We sell 1/18 scale radio-controlled crawlers and their spares online. We need a metal-gear micro steering servo, fitted in new vehicles and posted singly as a spare. Stripped gears and burnt-out motors are the returns we want to end.

1. We need 100,000 a year. It is a mid-priced spare: cost matters, but not at the price of returns.
2. It drops into a chassis opening of 23.5 x 12.5 mm and is held by two M2 screws at 27.8 mm centres. Above the chassis it may be 35 mm long and 13.5 mm wide. It may reach 18 mm below the mounting face and 14 mm above it.
3. It weighs 13 g with its lead.
4. Our horns fit a 4.8 mm, 40-tooth spline with an M2 screw, and are up to 15 mm long.
5. At 6 V it gives 0.22 N m at stall, holds 0.07 N m continuously, and turns at 750 degrees a second unloaded.
6. Pulses of 1 to 2 ms steer 45 degrees each way, and 0.5 to 2.5 ms give 90. The horn fouls the axle at 110 degrees, so it must never get there, even turned by hand.
7. Free play at the horn is at most 1.5 degrees.
8. The receiver supplies 4.8 to 6 V and at most 1 A, through a three-way 1.25 mm plug. The lead is at least 100 mm long.
9. The steering link pulls on the horn with up to 15 N, and a customer's thumb pushes the horn on with 40 N.
10. A wheel jammed against a rock, with the stick held over, must not burn the servo out.
11. It is used outdoors in dust and damp, but not under water.
12. It survives the post in a light bag, including drops from 1 m.

# The design

**A ratio with almost no slack**

The opening decides the motor. A brushed can of 8 x 10 x 12 mm is about the largest that stands in a 12.5 mm wide hole with walls round it. On 6 V it runs free at 32,600 rpm and stalls at 1.35 mN m. With 6.4 ohms in the winding and 0.3 in bridge and lead it draws 6 / 6.7 = 0.9 A, inside the receiver's 1 A.

I count on 63% through the gears, for old grease. Stall torque then asks for at least 0.22 / (0.00135 x 0.63) = 259:1. Speed allows at most 32,600 x 6 / 750 = 261:1. So the train is 261:1, and nothing else may eat torque.

Three stages would need 6.4:1 each. A 7-tooth pinion of module 0.4, which the last mesh needs, would then drive an 18 mm wheel. If the last stage is kept small, the first two need 8.9:1 each, and even at module 0.2 a 9-tooth pinion wants a 16 mm wheel. Neither fits in 13.5 mm. Four stages do: 9:47, 10:38, 8:32 and 7:23, with no wheel over 9.9 mm.

**Four stages on three lines**

With a separate axle for each gear, the centres alone take 5.6 + 3 x 6 = 23.6 mm in a row. Half the motor, half the sensor and the end walls make that about 34 mm, against an opening of 23.5. So I fold the train. Gears 1 and 3 share a pin, and gear 2 idles on the output's own line. The lines lie 5.6 and 6.0 mm apart.

The motor could lie on its side, but 12 mm of motor, 9 mm of sensor and two 0.8 mm walls leave 0.9 mm for a pinion and its crown wheel. It stands upright instead. Floor, squeezed foam pad, board, washer, motor and gear deck add up to 0.8 + 0.4 + 0.8 + 0.2 + 12 + 0.8 = 15 mm. The mounting face lies 1 mm above that.

At 0.22 N m the three compound gears carry about 6, 21 and 76 mN m. Fresh grease gives 75% instead of 63%, and so up to a fifth more load at stall. The last mesh pushes tangentially with 220 / 4.6 = 48 N, or 51 N along the line of action. I estimate 400 MPa at the output wheel's tooth roots and 1,950 MPa on its flanks, which brass can't take, and the mesh before it still carries 16 N on finer teeth. The second and third pinions, third wheel and output wheel are therefore 16MnCr5, hobbed and case-hardened. Fresh grease makes it 2,130 MPa on the flanks, above the 1,500 or so that hardened steel endures, so their life has to be worked out. The first two wheels and the first pinion see about 5 N or less at their teeth. They are brass, as is the motor pinion, and their teeth come ready-made on drawn gear wire.

Every pinion has so few teeth that it would be undercut, so each has a positive profile shift and its wheel the same negative one. That keeps the standard centre distances. The wheels carry all the backlash.

Each compound gear is a pinion pressed into its wheel. Only the topped teeth's tips are pressed, by 0.01 mm, and the flanks key the wheel. A tight fit all round would close the small bores, which need their 0.02 mm of play.

The pin is hardened 100Cr6, 1.18 mm thick. Held in the deck alone, 51 N at 5.1 mm above its grip would bend it with about 1,600 MPa. The top cover therefore holds its upper end too, which brings this down to about 370 MPa.

**Holding the horn**

The output needs two bearings set well apart. Mesh and link together can load the upper one with 51 N. In a plain 4 mm bore, at a friction of 0.15, that costs 51 x 0.15 x 2 = 15.3 N mm, 7% of the stall torque, which I don't have. A shielded 4 x 7 x 2.5 mm ball bearing goes there. The lower end is slimmer, so an oil-filled bronze bush of 1.5 x 4 x 2 mm does: 27 N over 1.48 x 2 mm is 9 MPa.

A thin hardened shaft, pressed into the brass output shaft, runs down through gear 2 and the bush to the potentiometer. Letting the potentiometer's own bearing carry the output would save the bush, but would put that 27 N on the sensor. Here it only reads. Since the shaft is pressed in and keyed by a flat, it reads the horn and not the gears' play.

A thumb's 40 N goes through this shaft's collar to the bush and on to a shoulder in the deck, at about 8 MPa. A pull goes through the ball bearing to the cover.

Two teeth of the output wheel stand 2 mm higher than the rest. This lug runs in a groove in the cover and meets its ends at 95 degrees each way. At stall it presses on 1.1 x 1.8 mm of nylon at 4.2 mm radius: 52 N, or 26 MPa. A hand is worse: 40 N on a 15 mm horn makes 600 / 4.2 / 1.98 = 72 MPa. Damp, this nylon breaks at about 100 MPa, so the face can bear a rare fault, but not use as a working stop. A lug only 0.8 mm high would save 1.2 mm of turret, but would touch over 0.6 mm and put 216 MPa on the nylon.

**A case open at both ends**

Gears go in from above, and the motor from below. A cup with one lid can't give both, so there is a middle case with the deck, and two covers. All three are injection moulded in PA6-GF30, with 0.8 mm general walls and half a degree of draft. One mould half forms the seats of motor boss, gear pin and bush, because the mesh distances depend on them. The top cover holds the other ends of two lines, so the lips that locate it have only 0.01 mm of play. Four 1.2 x 18 mm screws run from recesses in the base into the top cover.

The board lies under the motor, whose tags are soldered straight into it. The foam pad holds it up, and ledges 0.1 mm below catch it in a drop. The lead passes a rubber grommet that the case pinches on closing. The controller cuts the motor to 35% duty after 2 s of stall: 6 x 0.35 x 0.31 A, about 0.65 W. It also measures the motor's current and holds it to 0.95 A.

**Putting it together**

Bush and pin are pressed into the deck. The motor follows from below with its pinion on, which passes through the boss's hole. Sensor shaft and three gears are stacked and greased in view, then the output is pressed onto the sensor shaft and the top cover goes on. The potentiometer is pushed on from below with the output held at centre, then come washer and board. The board is to come lacquered, and its solder joints are to be lacquered from below before the bottom cover goes on; the model has neither yet. The centre is trimmed electrically at the final test. The pressed output traps the gears, so a worn servo is replaced, not repaired.

**Against the list**

1. Volume: the processes suit 100,000 a year. Cost: not costed; quotes are needed.
2. Fit: missed at the lead. The case is 23.14 x 12.14 mm at its widest below the tabs, but the grommet's flange stands out nearly 0.5 mm, which makes 23.6 mm. Grommet and lead must move to the base, where 2 mm of depth are free; how they are gripped there has to be worked out. The rest is met: 31.6 mm over the tabs, 16 mm below the mounting face and 13.5 mm above.
3. Mass: about 13.3 g by estimate, of which the stop's extra height takes 0.3 g. That is 13 g only when rounded, without margin; to be weighed. 0.3 g must come off, or the buyer must say whether 13.3 g will do.
4. Horn: met, with 2.1 mm of spline and 4 mm of M2 thread.
5. Torque and speed: 0.22 N m by calculation on old grease, with almost no reserve. That isn't shown: the 63% is an estimate, and 10 K more in the winding costs nearly 4%. It has to be measured warm. The 750 degrees a second is the motor's free speed through the gears; their drag takes a little off, so speed is missed. The motor needs slightly fewer turns, set by a speed test; each 1% takes about 2% more current. The continuous 0.07 N m is to be tested for heat.
6. Travel: 45 and 90 degrees are up to the controller's program, to be tested. The limit of 110 is met up to stall torque. The stops are at 95 degrees, and the sensor covers 220 in all. By hand it is open: the nylon's face sees 72 MPa, but the wall behind it and the wheel seat have to be worked out, then tested with a strong hand.
7. Play: not shown. With 0.03 mm of opening, the last mesh gives 0.52 degrees and the others about 0.24 together. If the pressed stubs work loose, their flank play adds 0.33, which makes 1.1. Running play also lets the pin's and output's lines shift 0.02 mm each: 0.04 / 4.6 adds 0.5 degrees, so 1.3, or 1.6 with loose stubs. Their grip must be worked out or their flank play cut.
8. Supply: met, with 0.9 A at room temperature. At -10 °C the winding has 12% less resistance and a stall would draw 6 / 5.93 = 1.01 A, so there the controller's limit of 0.95 A steps in; cold running is to be tested. The limit's tolerance, at most 5%, must be worked out. The lead is met, at about 120 mm.
9. Link and thumb loads: met by calculation. The ball bearing takes about 100 N, the bush 20 MPa and the deck 100; 27 N at 5 mm bends the sensor shaft with 550 MPa, and it bears over 1,300.
10. Jammed wheel: to be tested.
11. Dust and damp: to be tested. A grease-filled gap and a shielded bearing guard the shaft, but the seams have no gasket, so damp can reach the board, which only its lacquer guards. This is the design's weakest point. If the lacquer fails, the seams need a gasket.
12. Post and drops: to be tested.

Two more risks remain. The last mesh has little tooth overlap to spare if its centres spread, and the small hardened bores are left as drilled, so some gears may need sorting.

The model that follows doesn't have the lead's new exit, the motor's new winding or the board's lacquer yet, and release waits for all three.

design.py (build123d, millimetres) builds the pieces and their assembly, and ends with product, the parts list, where each made piece names the folder of its shop programs. Its other words: bodies: what moves as one, the first standing still; joins: how the copies of a body hold; joints: a tree, each at 0 in the pose drawn; stops: copies that meet at the end of a range; couples: gears, screws, belts and cables; cables: drawn only; order: each copy with the way it comes from, and how far; show: about six seconds of the product at work; stands: false if it is held, hung or bolted down; mounted: what a wall, door or bench holds; part_of: the larger machine; yearly: how many are made in a year; spec: the ratings, loads, sizes and flows of such a product; drives: what moves each axis; tools: tool points with their payload. Part 1 of 2:

FILE: design.py
"""13 g micro steering servo: brushed motor, four metal spur stages, potentiometer feedback."""
from collections import namedtuple
from functools import cache
from math import acos, ceil, cos, pi, radians, sin, tan

from build123d import *


# The servo's own frame: x along the case toward the lead, y across it, z up the output axis from the base.
ON_END = (Align.CENTER, Align.CENTER, Align.MIN)
HANGING = (Align.CENTER, Align.CENTER, Align.MAX)

# Case
LENGTH, WIDTH = 23, 12  # at the upper seam
LOWER_SEAM, UPPER_SEAM, SHOULDER, TURRET_TOP = 8, 16, 21.2, 26.2  # the turret's height gives the stop lug its contact
WALL, DRAFT, CORNER_R, EDGE_R, INSIDE_R = 0.8, 0.5, 0.4, 0.2, 0.3
SWELL = (UPPER_SEAM - LOWER_SEAM) * tan(radians(DRAFT))  # each wall stands this much further out at the lower seam
TURRET_R, LOBE_R, BLEND_R = 5.85, 2.9, 1.5
PIN_POST_D = 2.7  # inside the lobe and under the deck
TURRET_CORE_R = (4.4, 5)
TURRET_CORES = [(0, 30), (70, 30), (-70, 30), (132, 12), (-132, 12)]  # middle and half angle of each pocket round the bearing
RIM_D, RIM_H, SHAFT_HOLE_D = 8.2, 0.3, 5  # raised rim over the bearing; the spline just passes its hole
TAB_SPAN, TAB_T, TAB_CHAMFER, TAB_BLEND = 31.6, 1.5, 1, 0.3
SEAM_GROOVE = 0.1  # the upper seam's edge is broken
MOUNT_PITCH, MOUNT_D, MOUNT_SLOT = 27.8, 2, 1  # for two M2 screws in the chassis
TAB_RIM, TAB_SIDE_RIM, TAB_ROOT_RIM, TAB_POCKET = 0.6, 0.8, 0.2, 0.7
SCREW_INSET, PILLAR_R = 1.2, 1.35
SCREW_X, SCREW_Y = LENGTH / 2 - SCREW_INSET, WIDTH / 2 - SCREW_INSET
SCREW_D, SCREW_L, HEAD_D, HEAD_H = 1.2, 18, 2.1, 0.75
RECESS_R, RECESS_DEPTH = 1.15, 0.8
CLEAR_D, PILOT_D, PILOT_DEPTH = 1.4, 1, 3.8
LIP_H, LIP_T, LIP_PLAY, LEAD_IN = 0.9, 0.8, 0.05, 0.3  # lips locate the covers
TOP_LIP_PLAY = 0.01  # the top cover carries the bearing and the gear pin's upper end, so it is a push fit
CORNER_LIP = (7.6, 4.2)  # the lips against the lead end's pillars lie beyond this x and y
DECK, SEAT_Z, PAD_D, PAD_H = 15, 12.2, 2.4, 0.15  # gear deck, sensor seat and thrust pad
UNDER_DECK = DECK - WALL
FORK_X, FORK_GAP = 9.7, 4.4  # two prongs straddle the board's tongue
LEAD_Z, SLOT_W, GROMMET_H, FLANGE_T = 4.4, 3.2, 1.9, 0.45  # lead exit
GROMMET_SQUEEZE = 0.3  # a fifth of the rubber over and under the ribbon

# Gear train, 261:1 in four stages
Gear = namedtuple("Gear", "module teeth shift tip angle backlash")
OVERSIZE = 0.02  # teeth are drawn past the blank, whose turned rim gives their tips


def stage(module, pinion, wheel, shift, pinion_tip, backlash):
    """A 20 degree pair at the standard centre distance; the wheel gives up the pinion's profile shift and all the backlash."""
    return (Gear(module, pinion, shift, pinion_tip, 20, 0),
            Gear(module, wheel, -shift, module * (wheel + 2 * (1 - shift)), 20, backlash))


def centres(pinion, wheel):
    return pinion.module * (pinion.teeth + wheel.teeth) / 2


# Teeth under module 0.3, and the spline, come from drawn brass gear wire instead of a hob, so they get more backlash
# Each pinion is shifted clear of undercut, and its tips keep a land of a quarter module
MOTOR_PINION, WHEEL_1 = stage(0.2, 9, 47, 0.55, 2.38, 0.04)
PINION_1, WHEEL_2 = stage(0.25, 10, 38, 0.5, 3.23, 0.04)
PINION_2, WHEEL_3 = stage(0.3, 8, 32, 0.6, 3.27, 0.025)
PINION_3, OUTPUT_WHEEL = stage(0.4, 7, 23, 0.6, 3.94, 0.02)
OUTPUT_X = 5.6
PIN_X = OUTPUT_X - centres(PINION_3, OUTPUT_WHEEL)
MOTOR_X = PIN_X - centres(MOTOR_PINION, WHEEL_1)
SIDE_LIPS = [(MOTOR_X, 3), ((PIN_X + OUTPUT_X) / 2, 1)]  # middle and length of each pair of lips
FACE_1, FACE_2, FACE_3, FACE_OUT = 0.8, 1, 1.4, 2
GEAR_GAP, END_PLAY, TOOTH_CHAMFER = 0.2, 0.1, 0.1
GEAR_1_Z = DECK + PAD_H
GEAR_2_Z = GEAR_1_Z + FACE_1 + GEAR_GAP
GEAR_3_Z = GEAR_2_Z + FACE_2 + GEAR_GAP + END_PLAY / 2  # gear 2 also floats with the output
OUTPUT_Z = GEAR_3_Z + FACE_3 + GEAR_GAP
ROOF = OUTPUT_Z + FACE_OUT + GEAR_GAP
PINION_1_L = GEAR_3_Z - GEAR_1_Z
PINION_2_L = OUTPUT_Z - END_PLAY - GEAR_2_Z
PINION_3_L = ROOF - END_PLAY - GEAR_3_Z
MOTOR_PINION_L, MOTOR_PINION_Z = 1.3, GEAR_1_Z - TOOTH_CHAMFER
STUB_PRESS, STUB_LEAD_IN = 0.01, 0.2  # a pinion's topped teeth are this much larger across than the wheel's broached hole
STUB_FLANK_PLAY = 0.02  # only their tips are pressed, so that the bore stays free on its axle; the flanks key the wheel
# The hardened third wheel can't give way as the brass ones do: its core hole clears the pinion's hobbed root fillets,
# and its countersink the radius under the stub's shoulder
HARD_CORE_D, HARD_MOUTH_D = 2.6, 3.3
PIN_BORE, SENSOR_BORE, RUNNING_PLAY = 1.2, 1.4, 0.02
PIN_D, PIN_L, PIN_Z, PIN_CHAMFER = PIN_BORE - RUNNING_PLAY, 11, 13.3, 0.2
PIN_PRESS, BUSH_PRESS = 0.01, 0.03  # in the deck; in the cover the pin is size on size

# Output
SPLINE = Gear(0.115, 40, 0, 4.8, 30, 0)  # 4.8 mm 40-tooth micro servo spline
SPLINE_Z, SPLINE_TOP, SPLINE_CHAMFER, NECK_D = 27.4, 29.5, 0.25, 4.25
HORN_THREAD, HORN_PITCH, HORN_DEPTH, HORN_DRILL_DEPTH = 2, 0.4, 4, 6.8  # M2 horn screw
HORN_REACH = 15
BEARING_D, BEARING_OD, BEARING_W, INNER_RING_D = 4, 7, 2.5, 4.8  # MR74ZZ
SEAT_PLAY = 0.01  # the outer ring slides in its seat
JOURNAL_D = BEARING_D + 0.004  # k5; the inner ring is shut in between the collar and the wheel's hub
BEARING_Z = TURRET_TOP + RIM_H - WALL - END_PLAY - BEARING_W
NECK_Z = TURRET_TOP + RIM_H - END_PLAY  # below it the spline's teeth stand on as the collar, which fills the cover's hole
HUB_D, HUB_H = 4.7, BEARING_Z - OUTPUT_Z
KEY_D, KEY_FLAT, KEY_PRESS = 3.6, 1.4, 0.02  # the wheel's D hole goes on one way only, which clocks the lug to the sensor
KEY_L = HUB_H + END_PLAY  # the hub stops on the inner ring
LUG_HALF_ANGLE, LUG_FILLET, TRAVEL = 9.5, 1.2, 95  # the lug's flanks are flat out to the tooth tips
LUG_H = HUB_H - FACE_OUT - END_PLAY
GEAR_ROOM_R = TURRET_R - WALL

# The output's lower bearing and its sensor shaft
BUSH_BORE, BUSH_D, BUSH_L = 1.5, 4, 2  # ISO 2795 sintered bronze bush
BUSH_Z = DECK - BUSH_L
SENSOR_D, SENSOR_JOURNAL_D, SENSOR_COLLAR_D = SENSOR_BORE - RUNNING_PLAY, BUSH_BORE - RUNNING_PLAY, 2.1
SENSOR_FLAT, SENSOR_CHAMFER = 0.5, 0.2
SOCKET_D, SOCKET_PRESS = 1.35, 0.01  # the sensor shaft is pressed into the output, so that it reads without play
SOCKET_FLAT = SENSOR_FLAT - SOCKET_PRESS / 2
SOCKET_ROUND, SOCKET_KEYED = 1.5, 1.4  # the round mouth takes the bending; the flat begins behind it, and its step is the stop

# Motor, sensor and board
MOTOR_D, MOTOR_AF, MOTOR_L, MOTOR_SHAFT_D, MOTOR_KNURL_D = 10, 8, 12, 1, 1.08
MOTOR_Z = UNDER_DECK - MOTOR_L
MOTOR_BOSS_D, BOSS_H, MOTOR_BOSS_PRESS = 3.6, 0.7, 0.01  # the boss is pushed into the deck, and sets the first mesh
POCKET_PLAY = 0.1  # room for glue round the motor's can and the potentiometer's pilot and lugs
REAR_BOSS_D, REAR_BOSS_H, TERMINAL_Y, TERMINAL_L = 2.8, 0.6, 3.6, 1.2
WASHER_D, WASHER_OD, WASHER_T = 3, 6, 0.2
POT_D, POT_H, POT_PILOT_D, POT_BORE = 9, 2.6, 2.8, 1.9  # its body stands clear of the shaft
ROTOR_D, ROTOR_H, ROTOR_PLAY, ROTOR_GRIP = 3.4, 1.3, 0.1, 0.01
POT_Z = SEAT_Z - POT_H
ROTOR_Z = POT_Z + 0.3
POT_LUG, POT_LUG_Y = (2, 1), 3.6
POT_PINS, POT_PIN_L = [(OUTPUT_X + dx, -3.4) for dx in (-2, 0, 2)], 1.4
SENSOR_Z = POT_Z + 0.1
SENSOR_L = OUTPUT_Z + SOCKET_ROUND + SOCKET_KEYED - SENSOR_Z
SENSOR_FLOAT = 0.4  # the flat runs on this much above the rotor, which so takes no thrust
BOARD_L, BOARD_W, BOARD_T, BOARD_NOTCH_R, BOARD_INSIDE_R = 21, 10, 0.8, 1.65, 0.5
BOARD_HOLE_D = REAR_BOSS_D + POCKET_PLAY  # the motor's rear boss is the board's pilot
BOARD_TOP = MOTOR_Z - WASHER_T
BOARD_Z, LEDGE_GAP = BOARD_TOP - BOARD_T, 0.1
FOAM = (8, 5, 0.6)  # free; the bottom cover squeezes it by a third
PAD_PITCH, WIRE_HOLE_D, TAG_HOLE_D = 1.25, 0.5, 0.9
LEAD_PADS = [(7.9, k * PAD_PITCH) for k in (1, 0, -1)]  # ground, supply, signal
POT_PADS = [(4.55 + k * PAD_PITCH, -3.9) for k in (-1, 0, 1)]

# Lead and three-way 1.25 mm plug (Molex PicoBlade 51021 pattern)
CORE_D, POT_WIRE_D = 0.7, 0.5
PLUG_PITCH, PLUG_L, PLUG_W, PLUG_H, PLUG_FLANGE_W, PLUG_FLANGE_T = 1.25, 4, 4.25, 3.2, 5.5, 0.5
CONTACT_L, CONTACT_W, CONTACT_H, CONTACT_BACK = 3, 0.85, 1.7, 0.5
PLUG_AT, PLUG_HEADING, PLUG_ROLL = (56.1, 16), 177, 31


def root_d(gear):
    return gear.module * (gear.teeth - 2.5 + 2 * gear.shift)


def stub_d(pinion):
    """Where a pinion enters its wheel, its teeth are topped to about half their height."""
    return round(pinion.module * (pinion.teeth + 2 * pinion.shift - 0.4), 1)


def core_d(pinion):
    """The drilled hole that a wheel's broach starts from; in brass it is the next stock size over the pinion's root circle."""
    return HARD_CORE_D if pinion == PINION_3 else ceil(20 * root_d(pinion)) / 20


def mouth_d(pinion):
    """The countersink that leads a pinion into its wheel."""
    return HARD_MOUTH_D if pinion == PINION_3 else core_d(pinion) + 2 * STUB_LEAD_IN


def polar(r, angle):
    return (r * cos(angle), r * sin(angle))


def half_tooth(gear, r):
    """Half the angle that a tooth fills at radius r; the flank is radial inside the base circle."""
    angle, pitch_r = radians(gear.angle), gear.module * gear.teeth / 2
    thickness = gear.module * (pi / 2 + 2 * gear.shift * tan(angle)) - gear.backlash
    rolled = acos(min(1, pitch_r * cos(angle) / r))
    return thickness / (2 * pitch_r) + tan(angle) - angle - tan(rolled) + rolled


def tooth_outline(gear):
    """The section of a spur gear, with one tooth on +x."""
    root, tip, pitch = root_d(gear) / 2, gear.tip / 2, 2 * pi / gear.teeth
    base = gear.module * gear.teeth / 2 * cos(radians(gear.angle))
    foot = base if base > root + 0.02 else root
    radii = (foot, foot + 0.45 * (tip - foot), tip)
    with BuildSketch() as outline:
        with BuildLine():
            for k in range(gear.teeth):
                rising = [polar(r, k * pitch - half_tooth(gear, r)) for r in radii]
                falling = [polar(r, k * pitch + half_tooth(gear, r)) for r in radii]
                before, after, following = (polar(root, n * pitch + side * half_tooth(gear, root)) for n, side in ((k, -1), (k, 1), (k + 1, -1)))
                if foot > root:
                    Line(before, rising[0])
                    Line(falling[0], after)
                ThreePointArc(*rising)
                ThreePointArc(rising[2], polar(tip, k * pitch), falling[2])
                ThreePointArc(*falling)
                ThreePointArc(after, polar(root, (k + 0.5) * pitch), following)
        make_face()
    return outline.sketch


def stub_socket(pinion):
    """The corners of the broached hole that takes a pinion's topped teeth."""
    low, high = core_d(pinion) / 2, (stub_d(pinion) - STUB_PRESS) / 2
    side = [(r, half_tooth(pinion, r) + STUB_FLANK_PLAY / 2 / r) for r in (low, (low + high) / 2, high)]
    tooth = [(r, -a) for r, a in side] + [(high, side[2][1] * k / 2) for k in (-1, 0, 1)] + side[::-1] + [(low, pi / pinion.teeth)]
    return [polar(r, a + 2 * pi * k / pinion.teeth) for k in range(pinion.teeth) for r, a in tooth]


def corner_blocks(radius):
    """The four case corners, each rounded about its screw."""
    reach = 2 * (radius + SCREW_INSET)
    with BuildSketch() as corners:
        with GridLocations(2 * (SCREW_X - radius) + reach, 2 * (SCREW_Y - radius) + reach, 2, 2):
            RectangleRounded(reach, reach, radius)
    return corners.sketch


def room(length, width, pillar_r=PILLAR_R, corner_r=INSIDE_R):
    """The inside of a case section between its four screw pillars."""
    pillars = corner_blocks(pillar_r)
    with BuildSketch() as inside:
        Rectangle(length, width)
        add(pillars, mode=Mode.SUBTRACT)
        if corner_r:
            fillet(inside.vertices().filter_by(lambda v: min(length / 2 - abs(v.X), width / 2 - abs(v.Y)) < 0.001), corner_r)
    return inside.sketch


def drafted(section, height, end_r=0.0):
    """A core of that section on z = 0, narrowing upward by the mould's draft; end_r rounds its far end."""
    with BuildPart() as core:
        extrude(section, amount=height, dir=(0, 0, 1))
        draft(core.faces().filter_by(Axis.Z, reverse=True), Plane.XY, DRAFT)
        if end_r:
            fillet(core.edges().group_by(Axis.Z)[-1], end_r)
    return core.part


def sector(radius, half_angle, toward=0):
    with BuildSketch() as fan:
        with BuildLine():
            arc = CenterArc((0, 0), radius, toward - half_angle, 2 * half_angle)
            Polyline(arc @ 1, (0, 0), arc @ 0)
        make_face()
    return fan.sketch


def d_section(diameter, flat):
    with BuildSketch() as section:
        Circle(diameter / 2)
        with Locations((flat, 0)):
            Rectangle(diameter, diameter, align=(Align.MIN, Align.CENTER), mode=Mode.SUBTRACT)
    return section.sketch


def motor_section(play=0.0):
    with BuildSketch() as section:
        Circle((MOTOR_D + play) / 2)
        Rectangle(MOTOR_AF + play, 2 * MOTOR_D, mode=Mode.INTERSECT)
    return section.sketch


def turret_outline():
    """The round turret over the output, blended into the lobe over the gear pin."""
    apart, to_turret, to_lobe = OUTPUT_X - PIN_X, TURRET_R + BLEND_R, LOBE_R + BLEND_R
    output, pin = Vector(OUTPUT_X, 0), Vector(PIN_X, 0)
    blend = pin + Vector(polar(to_lobe, acos((to_lobe ** 2 + apart ** 2 - to_turret ** 2) / (2 * to_lobe * apart))))
    on_lobe, on_turret = pin + (blend - pin) * (LOBE_R / to_lobe), output + (blend - output) * (TURRET_R / to_turret)
    with BuildSketch() as outline:
        with BuildLine():
            ThreePointArc(on_lobe, (PIN_X - LOBE_R, 0), (on_lobe.X, -on_lobe.Y))
            ThreePointArc(on_turret, (OUTPUT_X + TURRET_R, 0), (on_turret.X, -on_turret.Y))
            for side in (1, -1):
                RadiusArc((on_lobe.X, side * on_lobe.Y), (on_turret.X, side * on_turret.Y), -side * BLEND_R)
        make_face()
    return outline.sketch


@cache
def top_cover_skin():
    """The top cover's outer shape; z = 0 is the upper seam."""
    shoulder, top = SHOULDER - UPPER_SEAM, TURRET_TOP - UPPER_SEAM
    turret, blend_x = drafted(turret_outline(), top - shoulder + 2 * EDGE_R), LENGTH / 2 + TAB_BLEND - EDGE_R / 4
    with BuildPart() as skin:
        with BuildSketch():
            RectangleRounded(LENGTH, WIDTH, CORNER_R)
        extrude(amount=shoulder, taper=DRAFT)
        fillet(skin.edges().group_by(Axis.Z)[-1], EDGE_R)
        with BuildSketch() as tabs:
            Rectangle(TAB_SPAN, WIDTH)
            chamfer(tabs.vertices(), TAB_CHAMFER)
        extrude(amount=TAB_T, taper=DRAFT)
        # A blend along the root of each tab
        with BuildSketch(Plane.XZ.offset(CORNER_R - WIDTH / 2)):
            with Locations((0, TAB_T)):
                Rectangle(2 * blend_x, 2 * TAB_BLEND)
            with Locations((0, TAB_T + TAB_BLEND)), GridLocations(2 * blend_x, 0, 2, 1):
                Circle(TAB_BLEND, mode=Mode.SUBTRACT)
        extrude(amount=WIDTH - 2 * CORNER_R)
        with Locations((0, 0, shoulder - 2 * EDGE_R)):
            add(turret)
        fillet(skin.edges().group_by(Axis.Z)[-1], EDGE_R)
        with Locations((OUTPUT_X, 0, top)):
            Cone(RIM_D / 2, RIM_D / 2 - RIM_H / 2, RIM_H, align=ON_END)
    return skin.part


@cache
def make_top_cover():
    skin, inside = top_cover_skin(), room(LENGTH - 2 * WALL, WIDTH - 2 * WALL)
    lug_way, lobe_core = sector(GEAR_ROOM_R, TRAVEL + LUG_HALF_ANGLE), sector(LOBE_R - WALL, 100, 180)
    turret_cores = [sector(TURRET_CORE_R[1], half, middle) for middle, half in TURRET_CORES]
    roof, bearing, seat_r = ROOF - UPPER_SEAM, BEARING_Z - UPPER_SEAM, (BEARING_OD + SEAT_PLAY) / 2
    with BuildPart() as cover:
        add(skin)
        # Mounting holes, slotted to the tips
        with BuildSketch() as slots:
            with GridLocations(MOUNT_PITCH, 0, 2, 1):
                Circle(MOUNT_D / 2)
            with GridLocations(MOUNT_PITCH + TAB_SPAN - LENGTH, 0, 2, 1):
                Rectangle(TAB_SPAN - LENGTH, MOUNT_SLOT)
        extrude(amount=TAB_T, mode=Mode.SUBTRACT)
        # Pockets under the tabs leave a rim and a ring round each hole
        with BuildSketch() as pockets:
            Rectangle(TAB_SPAN - 2 * TAB_RIM, WIDTH - 2 * TAB_SIDE_RIM)
            chamfer(pockets.vertices(), TAB_CHAMFER / 2)
            Rectangle(LENGTH + 2 * TAB_ROOT_RIM, WIDTH, mode=Mode.SUBTRACT)
            with GridLocations(MOUNT_PITCH, 0, 2, 1):
                Circle(MOUNT_D / 2 + TAB_RIM, mode=Mode.SUBTRACT)
            with GridLocations(MOUNT_PITCH + TAB_SPAN - LENGTH, 0, 2, 1):
                Rectangle(TAB_SPAN - LENGTH, MOUNT_SLOT + 2 * TAB_RIM, mode=Mode.SUBTRACT)
        extrude(amount=TAB_POCKET, mode=Mode.SUBTRACT)
        # Gear room
        add(drafted(inside, SHOULDER - WALL - UPPER_SEAM, EDGE_R), mode=Mode.SUBTRACT)
        with BuildSketch():
            with Locations((OUTPUT_X, 0)):
                Circle(GEAR_ROOM_R)
            with Locations((PIN_X, 0)):
                Circle(LOBE_R - WALL)
        extrude(amount=roof, mode=Mode.SUBTRACT)
        # The ends of the lug's groove are the travel stops
        with BuildSketch(Plane.XY.offset(roof)):
            with Locations((OUTPUT_X, 0)):
                add(lug_way)
        extrude(amount=bearing + END_PLAY - roof, mode=Mode.SUBTRACT)
        # Seat of the MR74ZZ bearing; its shoulder takes a pull on the output
        with Locations((OUTPUT_X, 0, bearing)):
            Cylinder(seat_r, BEARING_W + END_PLAY, align=ON_END, mode=Mode.SUBTRACT)
            Cylinder(SHAFT_HOLE_D / 2, TURRET_TOP, align=ON_END, mode=Mode.SUBTRACT)
            Cone(seat_r + LEAD_IN / 2, seat_r, LEAD_IN, align=ON_END, mode=Mode.SUBTRACT)
            Cylinder(seat_r + LEAD_IN / 2, bearing - roof, align=HANGING, mode=Mode.SUBTRACT)
        # Pockets round the bearing seat keep the turret's wall even
        with BuildSketch(Plane.XY.offset(roof)):
            with Locations((OUTPUT_X, 0)):
                add(turret_cores)
                Circle(TURRET_CORE_R[0], mode=Mode.SUBTRACT)
        extrude(amount=TURRET_TOP - WALL - ROOF, mode=Mode.SUBTRACT)
        # The lobe is cored round the gear pin's seat
        with BuildSketch(Plane.XY.offset(roof)):
            with Locations((PIN_X, 0)):
                add(lobe_core)
                Circle(PIN_POST_D / 2, mode=Mode.SUBTRACT)
        extrude(amount=TURRET_TOP - WALL - ROOF, mode=Mode.SUBTRACT)
        with Locations((PIN_X, 0, roof)):
            Cylinder(PIN_D / 2, PIN_Z + PIN_L + GEAR_GAP - ROOF, align=ON_END, mode=Mode.SUBTRACT)
            Cone(PIN_D / 2 + LEAD_IN / 2, PIN_D / 2, LEAD_IN, align=ON_END, mode=Mode.SUBTRACT)
        # Pilot holes for the case screws
        with GridLocations(2 * SCREW_X, 2 * SCREW_Y, 2, 2):
            Cylinder(PILOT_D / 2, PILOT_DEPTH, align=ON_END, mode=Mode.SUBTRACT)
            Cone(CLEAR_D / 2, PILOT_D / 2, LEAD_IN, align=ON_END, mode=Mode.SUBTRACT)
    return cover.part


@cache
def make_middle_case():
    """z = 0 is the lower seam."""
    height, deck, under, seat = (z - LOWER_SEAM for z in (UPPER_SEAM, DECK, UNDER_DECK, SEAT_Z))
    inner_x, inner_y = LENGTH / 2 - WALL, WIDTH / 2 - WALL
    lip_w = 2 * (SCREW_Y - PILLAR_R - INSIDE_R)
    motor_pocket = motor_section(POCKET_PLAY + 2 * under * tan(radians(DRAFT)))
    motor_half = motor_pocket.bounding_box().max.X
    bay_from, bay_to = MOTOR_X + motor_half + WALL, OUTPUT_X + POT_D / 2 + POCKET_PLAY
    gear_room, bay = room(2 * inner_x, 2 * inner_y), room(2 * bay_to, 2 * (inner_y + SWELL), corner_r=0)
    cover_room = room(2 * (inner_x - TOP_LIP_PLAY), 2 * (inner_y - TOP_LIP_PLAY), PILLAR_R + TOP_LIP_PLAY)
    with BuildPart() as case:
        with BuildSketch():
            RectangleRounded(LENGTH + 2 * SWELL, WIDTH + 2 * SWELL, CORNER_R + SWELL)
        extrude(amount=height, taper=DRAFT)
        chamfer(case.edges().group_by(Axis.Z)[-1], SEAM_GROOVE)
        # Lips hold the top cover at its end wall, its sides and the lead end's pillars, where no wheel runs
        with BuildSketch(mode=Mode.PRIVATE) as lip_roots:
            with Locations((-inner_x, 0)):
                Rectangle(2 * LIP_T, lip_w - 2 * LIP_PLAY)
            for x, run in SIDE_LIPS:
                with Locations((x, 0)), GridLocations(0, 2 * inner_y, 1, 2):
                    Rectangle(run, 2 * LIP_T)
            with Locations((CORNER_LIP[0], 0)), GridLocations(0, 2 * (CORNER_LIP[1] + LIP_T), 1, 2):
                Rectangle(SCREW_X - CORNER_LIP[0], 2 * LIP_T, align=(Align.MIN, Align.CENTER))
            with Locations((OUTPUT_X, 0)):
                Circle(GEAR_ROOM_R, mode=Mode.SUBTRACT)
        with BuildSketch(Plane.XY.offset(height)):
            add(lip_roots.sketch)
            add(cover_room, mode=Mode.INTERSECT)
        extrude(amount=LIP_H)
        chamfer(case.edges().group_by(Axis.Z)[-1], LEAD_IN / 2)
        # Gear deck, sunk below the upper seam
        with BuildSketch(Plane.XY.offset(deck)):
            add(gear_room)
            add(lip_roots.sketch, mode=Mode.SUBTRACT)
        extrude(amount=height - deck, mode=Mode.SUBTRACT)
        # Lips for the bottom cover, and the tongue that closes its lead slot
        with BuildSketch():
            for side, start in ((-1, motor_half - MOTOR_X), (1, bay_to)):
                end = inner_x + SWELL - LIP_PLAY
                with Locations((side * (start + end) / 2, 0)):
                    Rectangle(end - start, lip_w)
            with Locations((bay_from - WALL / 2, 0)), GridLocations(0, 2 * (inner_y + SWELL - LIP_PLAY) - 2 * LIP_T, 1, 2):
                Rectangle(WALL, 2 * LIP_T)
        extrude(amount=-LIP_H)
        chamfer(case.edges().group_by(Axis.Z)[0], LEAD_IN / 2)
        with BuildSketch():
            with Locations((LENGTH / 2 + SWELL / 2, 0)):
                Rectangle(WALL + LIP_PLAY, SLOT_W - 3 * LIP_PLAY, align=(Align.MAX, Align.CENTER))
        extrude(amount=LEAD_Z + GROMMET_H / 2 - LOWER_SEAM)
        # The fork lines the board up with the case while it is soldered
        with BuildSketch():
            with Locations((FORK_X, 0)):
                Rectangle(inner_x + SWELL - 2 * LIP_PLAY - FORK_X, lip_w - 2 * LIP_PLAY, align=(Align.MIN, Align.CENTER))
            Rectangle(LENGTH, FORK_GAP, mode=Mode.SUBTRACT)
        extrude(amount=BOARD_Z + LEDGE_GAP - LOWER_SEAM, taper=DRAFT)
        chamfer(case.edges().group_by(Axis.Z)[0], LEAD_IN / 2)
        # Motor pocket, and the wire bay, whose roof is the potentiometer's seat
        with BuildSketch():
            with Locations((MOTOR_X, 0)):
                add(motor_pocket)
        extrude(amount=under, taper=DRAFT, mode=Mode.SUBTRACT)
        with BuildSketch() as wire_bay:
            add(bay)
            with Locations((bay_from, 0)):
                Rectangle(LENGTH, WIDTH, align=(Align.MAX, Align.CENTER), mode=Mode.SUBTRACT)
            with Locations((FORK_X, 0)), GridLocations(0, FORK_GAP + WIDTH, 1, 2):
                Rectangle(LENGTH, WIDTH, align=(Align.MIN, Align.CENTER), mode=Mode.SUBTRACT)
        extrude(amount=seat, taper=DRAFT, mode=Mode.SUBTRACT)
        # The deck is cored round the pin's post and the bush's boss, whose rib has holes for the potentiometer's pilot and lugs
        with BuildSketch(Plane.XY.offset(seat)):
            offset(wire_bay.sketch, -POCKET_PLAY, kind=Kind.INTERSECTION)
            with Locations((PIN_X, 0)):
                Circle(PIN_POST_D / 2, mode=Mode.SUBTRACT)
            with Locations((OUTPUT_X, 0)):
                Rectangle(POT_LUG[0] + POCKET_PLAY + 2 * WALL, WIDTH, mode=Mode.SUBTRACT)
                Circle(BUSH_D / 2 + WALL, mode=Mode.SUBTRACT)
                Circle((POT_PILOT_D + POCKET_PLAY) / 2)
                with GridLocations(0, 2 * POT_LUG_Y, 1, 2):
                    SlotOverall(POT_LUG[0] + POCKET_PLAY, POT_LUG[1] + POCKET_PLAY)
        extrude(amount=under - seat, mode=Mode.SUBTRACT)
        # One mould half forms the seats of motor boss, gear pin and bush, so that their centres hold within 0.02
        with Locations((MOTOR_X, 0, under)):
            Cylinder((MOTOR_BOSS_D - MOTOR_BOSS_PRESS) / 2, WALL, align=ON_END, mode=Mode.SUBTRACT)
        with Locations((PIN_X, 0, deck)):
            Cylinder(PAD_D / 2, PAD_H, align=ON_END)
        with Locations((PIN_X, 0, deck + PAD_H)):
            CounterSinkHole((PIN_D - PIN_PRESS) / 2, (PIN_D + LEAD_IN) / 2, GEAR_1_Z - PIN_Z, 60)
        with Locations((OUTPUT_X, 0, deck)):
            CounterSinkHole((BUSH_D - BUSH_PRESS) / 2, (BUSH_D + LEAD_IN) / 2, BUSH_L, 60)
        with Locations((0, 0, height)), GridLocations(2 * SCREW_X, 2 * SCREW_Y, 2, 2):
            Hole(CLEAR_D / 2)
    return case.part


@cache
def bottom_cover_skin():
    """The bottom cover's outer shape; z = 0 is the lower seam, and z runs toward the base."""
    recesses = corner_blocks(RECESS_R)
    with BuildPart() as skin:
        with BuildSketch():
            RectangleRounded(LENGTH + 2 * SWELL, WIDTH + 2 * SWELL, CORNER_R + SWELL)
        extrude(amount=LOWER_SEAM, taper=DRAFT)
        fillet(skin.edges().group_by(Axis.Z)[-1], EDGE_R)
        with BuildSketch(Plane.XY.offset(LOWER_SEAM - RECESS_DEPTH)):
            add(recesses)
        extrude(amount=RECESS_DEPTH, mode=Mode.SUBTRACT)
    return skin.part


@cache
def make_bottom_cover():
    skin, ledge = bottom_cover_skin(), LOWER_SEAM - BOARD_Z + LEDGE_GAP
    inside = room(LENGTH + 2 * (SWELL - WALL), WIDTH + 2 * (SWELL - WALL))
    sump = drafted(room(LENGTH - 2 * WALL, WIDTH - 2 * WALL, RECESS_R + WALL), LOWER_SEAM - ledge - WALL, EDGE_R)
    with BuildPart() as cover:
        add(skin)
        # A ledge round each pillar backs the board in a knock
        add(drafted(inside, ledge), mode=Mode.SUBTRACT)
        with Locations((0, 0, ledge)):
            add(sump, mode=Mode.SUBTRACT)
        # Slot for the lead's grommet
        with BuildSketch():
            with Locations((LENGTH / 2, 0)):
                Rectangle(4 * WALL, SLOT_W)
        extrude(amount=LOWER_SEAM - LEAD_Z + GROMMET_H / 2, taper=DRAFT, mode=Mode.SUBTRACT)
        with GridLocations(2 * SCREW_X, 2 * SCREW_Y, 2, 2):
            Hole(CLEAR_D / 2)
    return cover.part


def wheel(gear, face, pinion):
    """A wheel, broached for the stub of its pinion"""
    outline, mouth = tooth_outline(gear), mouth_d(pinion) / 2
    with BuildPart() as part:
        extrude(outline, amount=face)
        with BuildSketch():
            Polygon(*stub_socket(pinion), align=None)
        extrude(amount=face, mode=Mode.SUBTRACT)
        with Locations((0, 0, face)):
            Cone(0, mouth, mouth, align=HANGING, mode=Mode.SUBTRACT)
    return part.part


def pinion_profile(gear, length, stub):
    """The turned blank of a pinion as (radius, z), from its lower end up."""
    tip, low, c = gear.tip / 2, stub_d(gear) / 2, TOOTH_CHAMFER
    foot = [(low - c, 0), (low, c), (low, stub), (tip, stub)] if stub else [(tip - c, 0), (tip, c)]
    return foot + [(tip, length - c), (tip - c, length)]


def pinion(gear, length, bore, stub=0.0):
    """A pinion whose lower teeth are topped to press into a wheel"""
    outline = tooth_outline(gear._replace(tip=gear.tip + OVERSIZE))
    with BuildPart() as part:
        with BuildSketch(Plane.XZ):
            Polygon((bore / 2, 0), *pinion_profile(gear, length, stub), (bore / 2, length), align=None)
        revolve(axis=Axis.Z)
        extrude(outline, amount=length, mode=Mode.INTERSECT)
    return part.part


def make_motor_pinion():
    return pinion(MOTOR_PINION, MOTOR_PINION_L, MOTOR_SHAFT_D)


def make_wheel_1():
    return wheel(WHEEL_1, FACE_1, PINION_1)


def make_pinion_1():
    return pinion(PINION_1, PINION_1_L, PIN_BORE, FACE_1)


def make_wheel_2():
    return wheel(WHEEL_2, FACE_2, PINION_2)


def make_pinion_2():
    return pinion(PINION_2, PINION_2_L, SENSOR_BORE, FACE_2)


def make_wheel_3():
    return wheel(WHEEL_3, FACE_3, PINION_3)


def make_pinion_3():
    return pinion(PINION_3, PINION_3_L, PIN_BORE, FACE_3)


def make_output_wheel():
    """Two teeth stand higher than the rest as the stop lug"""
    outline, lug = tooth_outline(OUTPUT_WHEEL), sector(TURRET_R, LUG_HALF_ANGLE, 180)
    key, mouth = d_section(KEY_D, KEY_FLAT).rotate(Axis.Z, 180), (KEY_D + LEAD_IN) / 2
    with BuildPart() as part:
        Cylinder(TURRET_R, FACE_OUT, align=ON_END)
        with BuildSketch(Plane.XY.offset(FACE_OUT)) as crown:
            Circle(HUB_D / 2)
            add(lug)
            fillet(crown.vertices().filter_by(lambda v: -HUB_D / 2 < v.X < 0), LUG_FILLET)
        extrude(amount=LUG_H)
        extrude(outline, amount=HUB_H, mode=Mode.INTERSECT)
        Cylinder(HUB_D / 2, HUB_H, align=ON_END)
        extrude(key, amount=HUB_H, mode=Mode.SUBTRACT)
        with Locations((0, 0, HUB_H)):
            Cone(0, mouth, mouth, align=HANGING, mode=Mode.SUBTRACT)
    return part.part


def output_profile():
    """The turned blank of the output shaft as (radius, z), from its lower end up: wheel seat, journal, collar, neck, spline."""
    key, journal, neck, tip, c = (KEY_D + KEY_PRESS) / 2, JOURNAL_D / 2, NECK_D / 2, SPLINE.tip / 2, SPLINE_CHAMFER
    collar, groove, spline, top = HUB_H + BEARING_W, NECK_Z - OUTPUT_Z, SPLINE_Z - OUTPUT_Z, SPLINE_TOP - OUTPUT_Z
    return [(key - LEAD_IN, 0), (key, LEAD_IN), (key, KEY_L), (journal, KEY_L + journal - key), (journal, collar),
            (tip, collar), (tip, groove), (neck, groove), (neck, spline), (tip, spline), (tip, top - c), (tip - c, top)]


def make_output_shaft():
    """The bearing and then the wheel are pressed on from below, up to the collar."""
    top = SPLINE_TOP - OUTPUT_Z
    teeth, socket = tooth_outline(SPLINE._replace(tip=SPLINE.tip + OVERSIZE)), d_section(SOCKET_D, SOCKET_FLAT)
    core = (HORN_THREAD - HORN_PITCH) / 2
    with BuildPart() as shaft:
        with BuildSketch(Plane.XZ):
            Polygon((0, 0), *output_profile(), (0, top), align=None)
        revolve(axis=Axis.Z)
        extrude(teeth, amount=top, mode=Mode.INTERSECT)
        # Flat for the wheel, and the sensor shaft's socket: a round mouth, then a D
        with Locations((KEY_FLAT + KEY_PRESS / 2, 0, 0)):
            Box(KEY_D, KEY_D, KEY_L, align=(Align.MIN, Align.CENTER, Align.MIN), mode=Mode.SUBTRACT)
        with Locations(Plane.YX):
            CounterSinkHole(SOCKET_D / 2, SOCKET_D / 2 + TOOTH_CHAMFER, SOCKET_ROUND, 90)
        with BuildSketch(Plane.XY.offset(SOCKET_ROUND)):
            add(socket)
        extrude(amount=top, mode=Mode.SUBTRACT)
        # M2 thread for the horn screw
        with Locations((0, 0, top)):
            CounterSinkHole(HORN_THREAD / 2, HORN_THREAD / 2 + TOOTH_CHAMFER, HORN_DEPTH, 90)
            Hole(core, HORN_DRILL_DEPTH)
        with Locations((0, 0, top - HORN_DRILL_DEPTH)):
            Cone(0, core, core * tan(radians(20)), align=HANGING, mode=Mode.SUBTRACT)
    return shaft.part


# Flats of the sensor shaft as (from z, to z): for the potentiometer, for the output
SENSOR_FLATS = [(0, ROTOR_Z + ROTOR_H + SENSOR_FLOAT - SENSOR_Z), (SENSOR_L - SOCKET_KEYED, SENSOR_L)]


def sensor_profile(stock=0.0):
    """The sensor shaft as (radius, z), from its lower end up; stock lies on the faces that are ground."""
    journal, axle, collar, c = SENSOR_JOURNAL_D / 2 + stock, SENSOR_D / 2 + stock, SENSOR_COLLAR_D / 2, SENSOR_CHAMFER + stock
    low, high = DECK - SENSOR_Z - stock, GEAR_2_Z - SENSOR_Z + stock
    tip, mouth = (SOCKET_D + SOCKET_PRESS) / 2 + stock, OUTPUT_Z - SENSOR_Z
    return [(journal - c, 0), (journal, c), (journal, low), (collar, low), (collar, high), (axle, high), (axle, mouth - GEAR_GAP), (tip, mouth),
            (tip, SENSOR_L - c), (tip - c, SENSOR_L)]


def make_sensor_shaft():
    """Hardened and ground. It runs in the deck's bush, and its collar carries gear 2 and hands a push on the output to that bush"""
    with BuildPart() as shaft:
        with BuildSketch(Plane.XZ):
            Polygon((0, 0), *sensor_profile(), (0, SENSOR_L), align=None)
        revolve(axis=Axis.Z)
        for low, high in SENSOR_FLATS:
            with Locations((SENSOR_FLAT, 0, low)):
                Box(SENSOR_D, 2 * SENSOR_D, high - low, align=(Align.MIN, Align.CENTER, Align.MIN), mode=Mode.SUBTRACT)
    return shaft.part


def make_bush():
    """The output's lower bearing, pressed onto a shoulder in the deck"""
    with BuildPart() as bush:
        Cylinder(BUSH_D / 2, BUSH_L, align=ON_END)
        chamfer(bush.edges().filter_by(GeomType.CIRCLE), TOOTH_CHAMFER)
        Hole(BUSH_BORE / 2)
    return bush.part


def pin_profile(stock=0.0):
    """The gear pin as (radius, z), from its lower end up."""
    r, c = PIN_D / 2 + stock, PIN_CHAMFER + stock
    return [(r - c, 0), (r, c), (r, PIN_L - c), (r - c, PIN_L)]


def make_gear_pin():
    """Hardened and ground axle of gears 1 and 3, pressed into the deck and steadied by the cover"""
    with BuildPart() as pin:
        with BuildSketch(Plane.XZ):
            Polygon((0, 0), *pin_profile(), (0, PIN_L), align=None)
        revolve(axis=Axis.Z)
    return pin.part


def board_outline():
    """Notched for the motor end's pillars; the lead end is a tongue for the middle case's fork."""
    pillars, shoulder = corner_blocks(BOARD_NOTCH_R), SCREW_X - BOARD_NOTCH_R
    with BuildSketch() as outline:
        Rectangle(BOARD_L, BOARD_W)
        add(pillars, mode=Mode.SUBTRACT)
        with Locations((shoulder + BOARD_W / 2, 0)), GridLocations(0, FORK_GAP + BOARD_W, 1, 2):
            RectangleRounded(BOARD_W, BOARD_W, BOARD_INSIDE_R, mode=Mode.SUBTRACT)
        with Locations((MOTOR_X, 0)):
            Circle(BOARD_HOLE_D / 2, mode=Mode.SUBTRACT)
    return outline.sketch


def make_board():
    """It lies under the motor, whose tags are soldered into it"""
    outline = board_outline()
    with BuildPart() as board:
        extrude(outline, amount=BOARD_T)
        with Locations((MOTOR_X, 0)), GridLocations(0, 2 * TERMINAL_Y, 1, 2):
            Hole(TAG_HOLE_D / 2)
        with Locations(*LEAD_PADS, *POT_PADS):
            Hole(WIRE_HOLE_D / 2)
    return board.part


def make_washer():
    """Stands the board off the motor's brush cap and can"""
    with BuildPart() as washer:
        Cylinder(WASHER_OD / 2, WASHER_T, align=ON_END)
        Hole(WASHER_D / 2)
    return washer.part


def make_foam_pad():
    """Holds board and motor up against the deck"""
    with BuildPart() as pad:
        Box(*FOAM, align=ON_END)
    return pad.part


def make_motor():
    """Flat-sided can with its front boss; its plastic brush cap carries the rear boss and two solder tags"""
    section = motor_section()
    with BuildPart() as can:
        extrude(section, amount=MOTOR_L)
        fillet(can.edges().group_by(Axis.Z)[-1], 0.4)
        Cylinder(MOTOR_BOSS_D / 2, MOTOR_L + BOSS_H, align=ON_END)
        chamfer(can.edges().group_by(Axis.Z)[-1], LEAD_IN / 2)
        Cylinder(REAR_BOSS_D / 2, REAR_BOSS_H, align=HANGING)
        chamfer(can.edges().group_by(Axis.Z)[0], TOOTH_CHAMFER)
        with GridLocations(0, 2 * TERMINAL_Y, 1, 2):
            Box(0.6, 0.2, TERMINAL_L, align=HANGING)
        Cylinder(MOTOR_SHAFT_D / 2 + 0.02, 2 * MOTOR_L, align=ON_END, mode=Mode.SUBTRACT)
    return can.part


def make_motor_shaft():
    """Its tip has a straight knurl, whose crests bite into the pinion even where the drill cuts oversize"""
    with BuildPart() as shaft:
        Cylinder(MOTOR_SHAFT_D / 2, MOTOR_PINION_Z - MOTOR_Z, align=ON_END)
        with Locations((0, 0, MOTOR_PINION_Z - MOTOR_Z)):
            Cylinder(MOTOR_KNURL_D / 2, MOTOR_PINION_L, align=ON_END)
        chamfer(shaft.edges().group_by(Axis.Z)[-1], TOOTH_CHAMFER)
    return shaft.part


def make_potentiometer():
    """Round body with a pilot, two key lugs and three solder tags; it bears none of the output's load"""
    with BuildPart() as body:
        Cylinder(POT_D / 2, POT_H, align=ON_END)
        chamfer(body.edges().group_by(Axis.Z)[-1], LEAD_IN)
        with BuildSketch(Plane.XY.offset(POT_H)):
            Circle(POT_PILOT_D / 2)
            with GridLocations(0, 2 * POT_LUG_Y, 1, 2):
                SlotOverall(*POT_LUG)
        extrude(amount=BOSS_H)
        chamfer(body.edges().group_by(Axis.Z)[-1], LEAD_IN / 2)
        with Locations(*[(x - OUTPUT_X, y, -POT_PIN_L) for x, y in POT_PINS]):
            Box(0.8, 0.3, POT_PIN_L, align=ON_END)
        with Locations((0, 0, ROTOR_Z - POT_Z)):
            Cylinder(ROTOR_D / 2 + ROTOR_PLAY, ROTOR_H + ROTOR_PLAY, align=ON_END, mode=Mode.SUBTRACT)
        Hole(POT_BORE / 2)
    return body.part


def make_potentiometer_rotor():
    """Its plastic D hole has a lead-in, and is a push fit on the sensor shaft"""
    socket = d_section(SENSOR_JOURNAL_D - ROTOR_GRIP, SENSOR_FLAT - ROTOR_GRIP / 2)
    with BuildPart() as rotor:
        Cylinder(ROTOR_D / 2, ROTOR_H, align=ON_END)
        extrude(socket, amount=ROTOR_H, mode=Mode.SUBTRACT)
        with Locations((0, 0, ROTOR_H)):
            Cone(0, POT_BORE / 2, POT_BORE / 2, align=HANGING, mode=Mode.SUBTRACT)
    return rotor.part


def make_bearing_inner_ring():
    with BuildPart() as ring:
        Cylinder(INNER_RING_D / 2, BEARING_W, align=ON_END)
        Hole(BEARING_D / 2)
    return ring.part


def make_bearing_outer_ring():
    """Balls, cage and both shields are drawn as part of this ring"""
    with BuildPart() as ring:
        Cylinder(BEARING_OD / 2, BEARING_W, align=ON_END)
        chamfer(ring.edges().filter_by(GeomType.CIRCLE), TOOTH_CHAMFER)
        Hole(INNER_RING_D / 2 + 0.02)
        with Locations((0, 0, 0), (0, 0, BEARING_W)):
            Cylinder(BEARING_OD / 2 - 0.45, 0.3, mode=Mode.SUBTRACT)
    return ring.part


@cache
def make_case_screw():
    with BuildPart() as screw:
        Cylinder(HEAD_D / 2, HEAD_H, align=ON_END)
        fillet(screw.edges().group_by(Axis.Z)[-1], 0.45)
        with Locations((0, 0, -SCREW_L)):
            Cylinder(SCREW_D / 2, SCREW_L, align=ON_END)
        chamfer(screw.edges().group_by(Axis.Z)[0], 0.25)
        for plane in (Plane.XZ, Plane.YZ):
            with BuildSketch(plane):
                Polygon((-0.65, HEAD_H), (-0.2, 0.15), (0.2, 0.15), (0.65, HEAD_H), align=None)
            extrude(amount=0.14, both=True, mode=Mode.SUBTRACT)
    return screw.part


def make_grommet():
    """The case squeezes it onto the ribbon; x runs along the lead from the wall's middle"""
    neck = WALL + 2 * LIP_PLAY
    with BuildPart() as grommet:
        with BuildSketch(Plane.YZ):
            Rectangle(SLOT_W - 0.1, GROMMET_H + GROMMET_SQUEEZE)
        extrude(amount=neck / 2, both=True)
        for side, overlap in ((1, 0.2), (-1, 0.5)):
            with BuildSketch(Plane.YZ.offset(side * neck / 2)):
                RectangleRounded(SLOT_W + 2 * overlap, GROMMET_H + 2 * overlap, 0.6)
            extrude(amount=side * FLANGE_T)
        with BuildSketch(Plane.YZ):
            SlotOverall(3 * CORE_D, CORE_D)
        extrude(amount=2 * WALL, both=True, mode=Mode.SUBTRACT)
    return grommet.part


def make_plug():
    """x runs from the wire end to the mating face."""
    along = (Align.MIN, Align.CENTER, Align.CENTER)
    with BuildPart() as plug:
        Box(PLUG_L, PLUG_W, PLUG_H, align=along)
        chamfer(plug.edges().group_by(Axis.X)[-1], 0.2)
        # Keying steps and catches at the sides, grip flange at the back
        with Locations((0, 0, PLUG_H / 2)), GridLocations(0, PLUG_W, 1, 2):
            Box(PLUG_L, 0.5, PLUG_H, align=along, mode=Mode.SUBTRACT)
        with Locations((PLUG_L - 0.9, 0, -PLUG_H / 4)), GridLocations(0, PLUG_W, 1, 2):
            Cylinder(0.3, PLUG_H / 3)
        Box(PLUG_FLANGE_T, PLUG_FLANGE_W, PLUG_H, align=along)
        with GridLocations(0, PLUG_PITCH, 1, 3):
            Box(CONTACT_BACK + CONTACT_L, CONTACT_W, CONTACT_H, align=along, mode=Mode.SUBTRACT)
            Box(PLUG_L, 0.5, CONTACT_H, align=along, mode=Mode.SUBTRACT)
        # Windows over the contacts' lances
        with Locations((PLUG_L - 1.3, 0, PLUG_H / 2)), GridLocations(0, PLUG_PITCH, 1, 3):
            Box(0.7, 0.7, PLUG_H - CONTACT_H, mode=Mode.SUBTRACT)
        with Locations((1, 0, PLUG_H / 2)), GridLocations(0, PLUG_PITCH, 1, 3):
            Box(1.4, 0.7, 0.3, align=along, mode=Mode.SUBTRACT)
    return plug.part


@cache
def make_contact():
    """A crimp barrel behind a forked blade socket"""
    with BuildPart() as contact:
        Box(CONTACT_L, CONTACT_W, CONTACT_H, align=(Align.MIN, Align.CENTER, Align.CENTER))
        with Locations((CONTACT_L, 0, 0)):
            Box(CONTACT_L, 0.3, CONTACT_H, mode=Mode.SUBTRACT)
        Cylinder(CORE_D / 2, 2, rotation=(0, 90, 0), mode=Mode.SUBTRACT)
    return contact.part


def meshed(pinion, wheel, wheel_turn, toward):
    """The turn of a pinion whose teeth enter a wheel that lies in the direction toward."""
    return toward + (wheel.teeth * (toward + 180 - wheel_turn) - 180) / pinion.teeth


OUTPUT_TURN = 180  # centred: the lug points at the lead end
GEAR_3_TURN = meshed(PINION_3, OUTPUT_WHEEL, OUTPUT_TURN, 0)
GEAR_2_TURN = meshed(PINION_2, WHEEL_3, GEAR_3_TURN, 180)
GEAR_1_TURN = meshed(PINION_1, WHEEL_2, GEAR_2_TURN, 0)
MOTOR_TURN = meshed(MOTOR_PINION, WHEEL_1, GEAR_1_TURN, 0)

LAID = Location((0, 0, WIDTH / 2 + SWELL), (-90, 0, 0))
PLUG_HEIGHT = PLUG_FLANGE_W / 2 * sin(radians(PLUG_ROLL)) + PLUG_H / 2 * cos(radians(PLUG_ROLL))
PLUG = Pos(*PLUG_AT, PLUG_HEIGHT) * Rot(0, 0, PLUG_HEADING) * Rot(PLUG_ROLL, 0, 0)
GROMMET_X = LENGTH / 2 + SWELL / 2 - WALL / 2
UP, DOWN = [0, 1, 0], [0, -1, 0]  # along the output axis

def seat(x, z, turn=0, y=0):
    return LAID * Pos(x, y, z) * Rot(0, 0, turn)


def spot(x, y, z, frame=LAID):
    return [round(v, 3) for v in (frame * Pos(x, y, z)).position]


# The free lead as (x, y, z, the ribbon's lean from upright)
LEAD_PATH = [(17.2, 4.1, 5.5, 12), (23.8, 2.4, 4, 15), (30, 0.1, 2.6, 15), (37, -5.3, 1.6, 20), (45, -13.6, 1.1, 26), (54, -19.9, 1.1, 28),
             (59.1, -22, 1.1, 26), (64.3, -22.8, 1.1, 20), (68, -22.1, 1.1, 10), (71.4, -20.2, 1.1, 0), (75.5, -14.9, 1.1, -15), (77.1, -7.8, 1.1, -26),
             (76.4, 0.3, 1.1, -28), (74.3, 7.5, 1.2, -22), (69.7, 13, 1.5, -10), (63.6, 15.7, 2, 10), (59.5, 16.2, 2.6, 40)]


def lead_core(k):
    """Core k, from its pad through the grommet to its contact: ground, supply, signal."""
    side, (pad_x, pad_y) = k - 1, LEAD_PADS[k]
    exit_x = GROMMET_X + WALL / 2 + FLANGE_T
    points = [["case", spot(pad_x, pad_y, BOARD_TOP), UP],
              *(["case", spot(x, -side * CORE_D, LEAD_Z), [1, 0, 0]] for x in (2 * GROMMET_X - exit_x, exit_x))]
    path = [Vector(spot(exit_x, 0, LEAD_Z)), *(Vector(row[:3]) for row in LEAD_PATH), PLUG.position]
    for before, here, after, row in zip(path, path[1:], path[2:], LEAD_PATH):
        way = ((after - here).normalized() + (here - before).normalized()).normalized()
        across = Vector(0, 0, cos(radians(row[3]))) + Vector(-way.Y, way.X, 0).normalized() * sin(radians(row[3]))
        points.append(["case", [round(v, 2) for v in here + across * side * CORE_D], [round(v, 3) for v in way]])
    into = [round(v, 3) for v in PLUG.x_axis.direction]
    return points + [["case", spot(x, side * PLUG_PITCH, 0, PLUG), into] for x in (0, CONTACT_BACK + 0.9)]


if __name__ == "__main__":
    assembly = Compound(children=[
        seat(0, LOWER_SEAM) * make_middle_case(),  # Middle case-1
        seat(0, UPPER_SEAM) * make_top_cover(),  # Top cover-1
        seat(0, LOWER_SEAM) * Rot(180, 0, 0) * make_bottom_cover(),  # Bottom cover-1
        *[seat(x, RECESS_DEPTH, 0, y) * Rot(180, 0, 0) * make_case_screw() for x in (-SCREW_X, SCREW_X) for y in (-SCREW_Y, SCREW_Y)],  # Case screw
        seat(MOTOR_X, MOTOR_Z) * make_motor(),  # Motor-1
        seat(MOTOR_X, MOTOR_Z) * make_motor_shaft(),  # Motor shaft-1
        seat(MOTOR_X, MOTOR_PINION_Z, MOTOR_TURN) * make_motor_pinion(),  # Motor pinion-1
        seat(PIN_X, PIN_Z) * make_gear_pin(),  # Gear pin-1
        seat(PIN_X, GEAR_1_Z, GEAR_1_TURN) * make_wheel_1(),  # First wheel-1
        seat(PIN_X, GEAR_1_Z, GEAR_1_TURN) * make_pinion_1(),  # First pinion-1
        seat(OUTPUT_X, GEAR_2_Z, GEAR_2_TURN) * make_wheel_2(),  # Second wheel-1
        seat(OUTPUT_X, GEAR_2_Z, GEAR_2_TURN) * make_pinion_2(),  # Second pinion-1
        seat(PIN_X, GEAR_3_Z, GEAR_3_TURN) * make_wheel_3(),  # Third wheel-1
        seat(PIN_X, GEAR_3_Z, GEAR_3_TURN) * make_pinion_3(),  # Third pinion-1
        seat(OUTPUT_X, OUTPUT_Z, OUTPUT_TURN) * make_output_wheel(),  # Output wheel-1
        seat(OUTPUT_X, OUTPUT_Z) * make_output_shaft(),  # Output shaft-1
        seat(OUTPUT_X, BEARING_Z) * make_bearing_inner_ring(),  # Bearing inner ring-1
        seat(OUTPUT_X, BEARING_Z) * make_bearing_outer_ring(),  # Bearing outer ring-1
        seat(OUTPUT_X, SENSOR_Z) * make_sensor_shaft(),  # Sensor shaft-1
        seat(OUTPUT_X, BUSH_Z) * make_bush(),  # Bush-1
        seat(OUTPUT_X, POT_Z) * make_potentiometer(),  # Potentiometer-1
        seat(OUTPUT_X, ROTOR_Z) * make_potentiometer_rotor(),  # Potentiometer rotor-1
        seat(MOTOR_X, BOARD_TOP) * make_washer(),  # Insulating washer-1
        seat(0, BOARD_Z) * make_board(),  # Control board-1
        seat(MOTOR_X, WALL) * make_foam_pad(),  # Foam pad-1
        seat(GROMMET_X, LEAD_Z) * make_grommet(),  # Grommet-1
        PLUG * make_plug(),  # Plug-1
        *[PLUG * Pos(CONTACT_BACK, k * PLUG_PITCH, 0) * make_contact() for k in (-1, 0, 1)],  # Contact
    ])

CASE = {"material": "PA6-GF30", "finish": "#262628 plastic"}
BRASS = {"material": "brass C360", "finish": "brass"}
# The last two stages are carbonitrided in bulk: a thin hard case on a tough core
STEEL = {"material": "case-hardening steel 16MnCr5", "finish": "steel"}
MOTOR = "brushed DC motor M10, 8 x 10 x 12, 6 V 0.9 A stall, 1.35 mN m, 32600 rpm, knurled 1 mm shaft"
POTENTIOMETER = "servo potentiometer 5 kohm, carbon, 9 mm, 220 degrees, hollow rotor for a 1.5 mm D shaft"
BEARING = "ball bearing MR74ZZ 4x7x2.5, shielded and greased"
# 3 mg on each mesh, a film on pin, sensor shaft and thrust faces, and a ring of it round the output's collar; it also keeps rust off the steel
GREASE = "synthetic (PAO) lithium grease with PTFE, NLGI 1"
LEAD = "three-core ribbon lead, 30 AWG, with crimped 1.25 mm plug 1 A (Molex 51021-0300)"
SCREWS = [f"Case screw-{n}" for n in (1, 2, 3, 4)]
CONTACTS = [f"Contact-{n}" for n in (1, 2, 3)]

product = {
    "name": "13 g metal-gear micro steering servo",
    "yearly": 100000,
    "part_of": "1/18 scale radio-controlled crawler",
    "stands": False,
    "mounted": ["Top cover-1"],
    "pieces": {
        "Top cover": {"folder": "top_cover", **CASE},
        "Middle case": {"folder": "middle_case", **CASE},
        "Bottom cover": {"folder": "bottom_cover", **CASE},
        "Motor pinion": {"folder": "motor_pinion", **BRASS},
        "First wheel": {"folder": "first_wheel", **BRASS},
        "First pinion": {"folder": "first_pinion", **BRASS},
        "Second wheel": {"folder": "second_wheel", **BRASS},
        "Second pinion": {"folder": "second_pinion", **STEEL},
        "Third wheel": {"folder": "third_wheel", **STEEL},
        "Third pinion": {"folder": "third_pinion", **STEEL},
        "Output wheel": {"folder": "output_wheel", **STEEL},
        "Output shaft": {"folder": "output_shaft", **BRASS},
        "Sensor shaft": {"folder": "sensor_shaft", "material": "stainless steel 420", "finish": "steel"},
        "Gear pin": {"folder": "gear_pin", "material": "bearing steel 100Cr6", "finish": "steel"},
        "Control board": {"folder": "control_board", "material": "FR4", "finish": "green plastic"},
        "Case screw": {"bought": "cross-recess pan head thread-forming screw 1.2 x 18, nickel plated", "material": "steel", "finish": "nickel",
                       "threads": [{"male": True, "d": SCREW_D, "pitch": -0.4, "from": [0, 0, 5 - SCREW_L], "to": [0, 0, -SCREW_L]}]},
        "Motor": {"bought": MOTOR, "material": "steel", "finish": "zinc steel", "grams": 3.4},
        "Motor shaft": {"bought": MOTOR, "material": "steel", "finish": "steel", "grams": 0.1},
        "Potentiometer": {"bought": POTENTIOMETER, "finish": "#2f9a48 plastic", "grams": 0.45},
        "Potentiometer rotor": {"bought": POTENTIOMETER, "finish": "white plastic", "grams": 0.05},
        "Bearing inner ring": {"bought": BEARING, "material": "steel", "finish": "steel", "grams": 0.1},
        "Bearing outer ring": {"bought": BEARING, "material": "steel", "finish": "steel", "grams": 0.22},
        "Bush": {"bought": "oil-filled sintered bronze bush ISO 2795 1.5 x 4 x 2", "material": "sintered bronze", "finish": "bronze", "grams": 0.15},
        "Insulating washer": {"bought": "polyester insulating washer 3 x 6 x 0.2", "material": "PET", "finish": "white plastic", "grams": 0.01},
        "Foam pad": {"bought": "self-adhesive polyurethane foam pad 8 x 5 x 0.6", "material": "foam", "finish": "black foam", "grams": 0.01},
        "Grommet": {"bought": "strain-relief grommet for 3 x 0.7 ribbon", "material": "rubber", "finish": "black rubber", "grams": 0.03},
        "Plug": {"bought": LEAD, "material": "PA6", "finish": "white plastic", "grams": 0.04},
        "Contact": {"bought": LEAD, "material": "phosphor bronze", "finish": "tin", "grams": 0.01},
    },
    "bodies": {
        "case": ["Middle case-1"],
        "output": ["Output shaft-1", "Output wheel-1", "Bearing inner ring-1", "Sensor shaft-1", "Potentiometer rotor-1"],
        "third gear": ["Third wheel-1", "Third pinion-1"],
        "second gear": ["Second wheel-1", "Second pinion-1"],
        "first gear": ["First wheel-1", "First pinion-1"],
        "rotor": ["Motor shaft-1", "Motor pinion-1"],
    },
    "joins": [
        ["Motor pinion-1", "Motor shaft-1", "press"],
        *([f"{n} pinion-1", f"{n} wheel-1", "press"] for n in ("First", "Second", "Third")),
        ["Output wheel-1", "Output shaft-1", "press"],
        ["Sensor shaft-1", "Output shaft-1", "press"],
        ["Bearing inner ring-1", "Output shaft-1", "press"],
        ["Gear pin-1", "Middle case-1", "press"],
        ["Bush-1", "Middle case-1", "press"],
        ["Motor-1", "Middle case-1", "glue"],
        ["Potentiometer-1", "Middle case-1", "glue"],
        ["Control board-1", "Motor-1", "solder"],
        ["Foam pad-1", "Bottom cover-1", "glue"],
    ],
    "joints": [
        {"name": "output", "type": "hinge", "on": "case", "moves": "output", "at": spot(OUTPUT_X, 0, BEARING_Z + BEARING_W / 2), "axis": UP, "range": [-TRAVEL, TRAVEL]},
        {"name": "third gear", "type": "hinge", "on": "case", "moves": "third gear", "at": spot(PIN_X, 0, GEAR_3_Z + PINION_3_L / 2), "axis": UP},
        # The second gear idles on the sensor shaft, which turns with the output; its angle is counted from the case
        {"name": "second gear", "type": "hinge", "on": "case", "moves": "second gear", "at": spot(OUTPUT_X, 0, GEAR_2_Z + PINION_2_L / 2), "axis": UP},
        {"name": "first gear", "type": "hinge", "on": "case", "moves": "first gear", "at": spot(PIN_X, 0, GEAR_1_Z + PINION_1_L / 2), "axis": UP},
        {"name": "rotor", "type": "hinge", "on": "case", "moves": "rotor", "at": spot(MOTOR_X, 0, UNDER_DECK), "axis": UP},
    ],
    "stops": [{"joint": "output", "at": end, "between": ["Output wheel-1", "Top cover-1"]} for end in (-TRAVEL, TRAVEL)],
    "couples": [
        {"follows": "third gear", "drive": "output", "ratio": -OUTPUT_WHEEL.teeth / PINION_3.teeth, "between": ["Third pinion-1", "Output wheel-1"]},
        {"follows": "second gear", "drive": "third gear", "ratio": -WHEEL_3.teeth / PINION_2.teeth, "between": ["Second pinion-1", "Third wheel-1"]},
        {"follows": "first gear", "drive": "second gear", "ratio": -WHEEL_2.teeth / PINION_1.teeth, "between": ["First pinion-1", "Second wheel-1"]},
        {"follows": "rotor", "drive": "first gear", "ratio": -WHEEL_1.teeth / MOTOR_PINION.teeth, "between": ["Motor pinion-1", "First wheel-1"]},
    ],
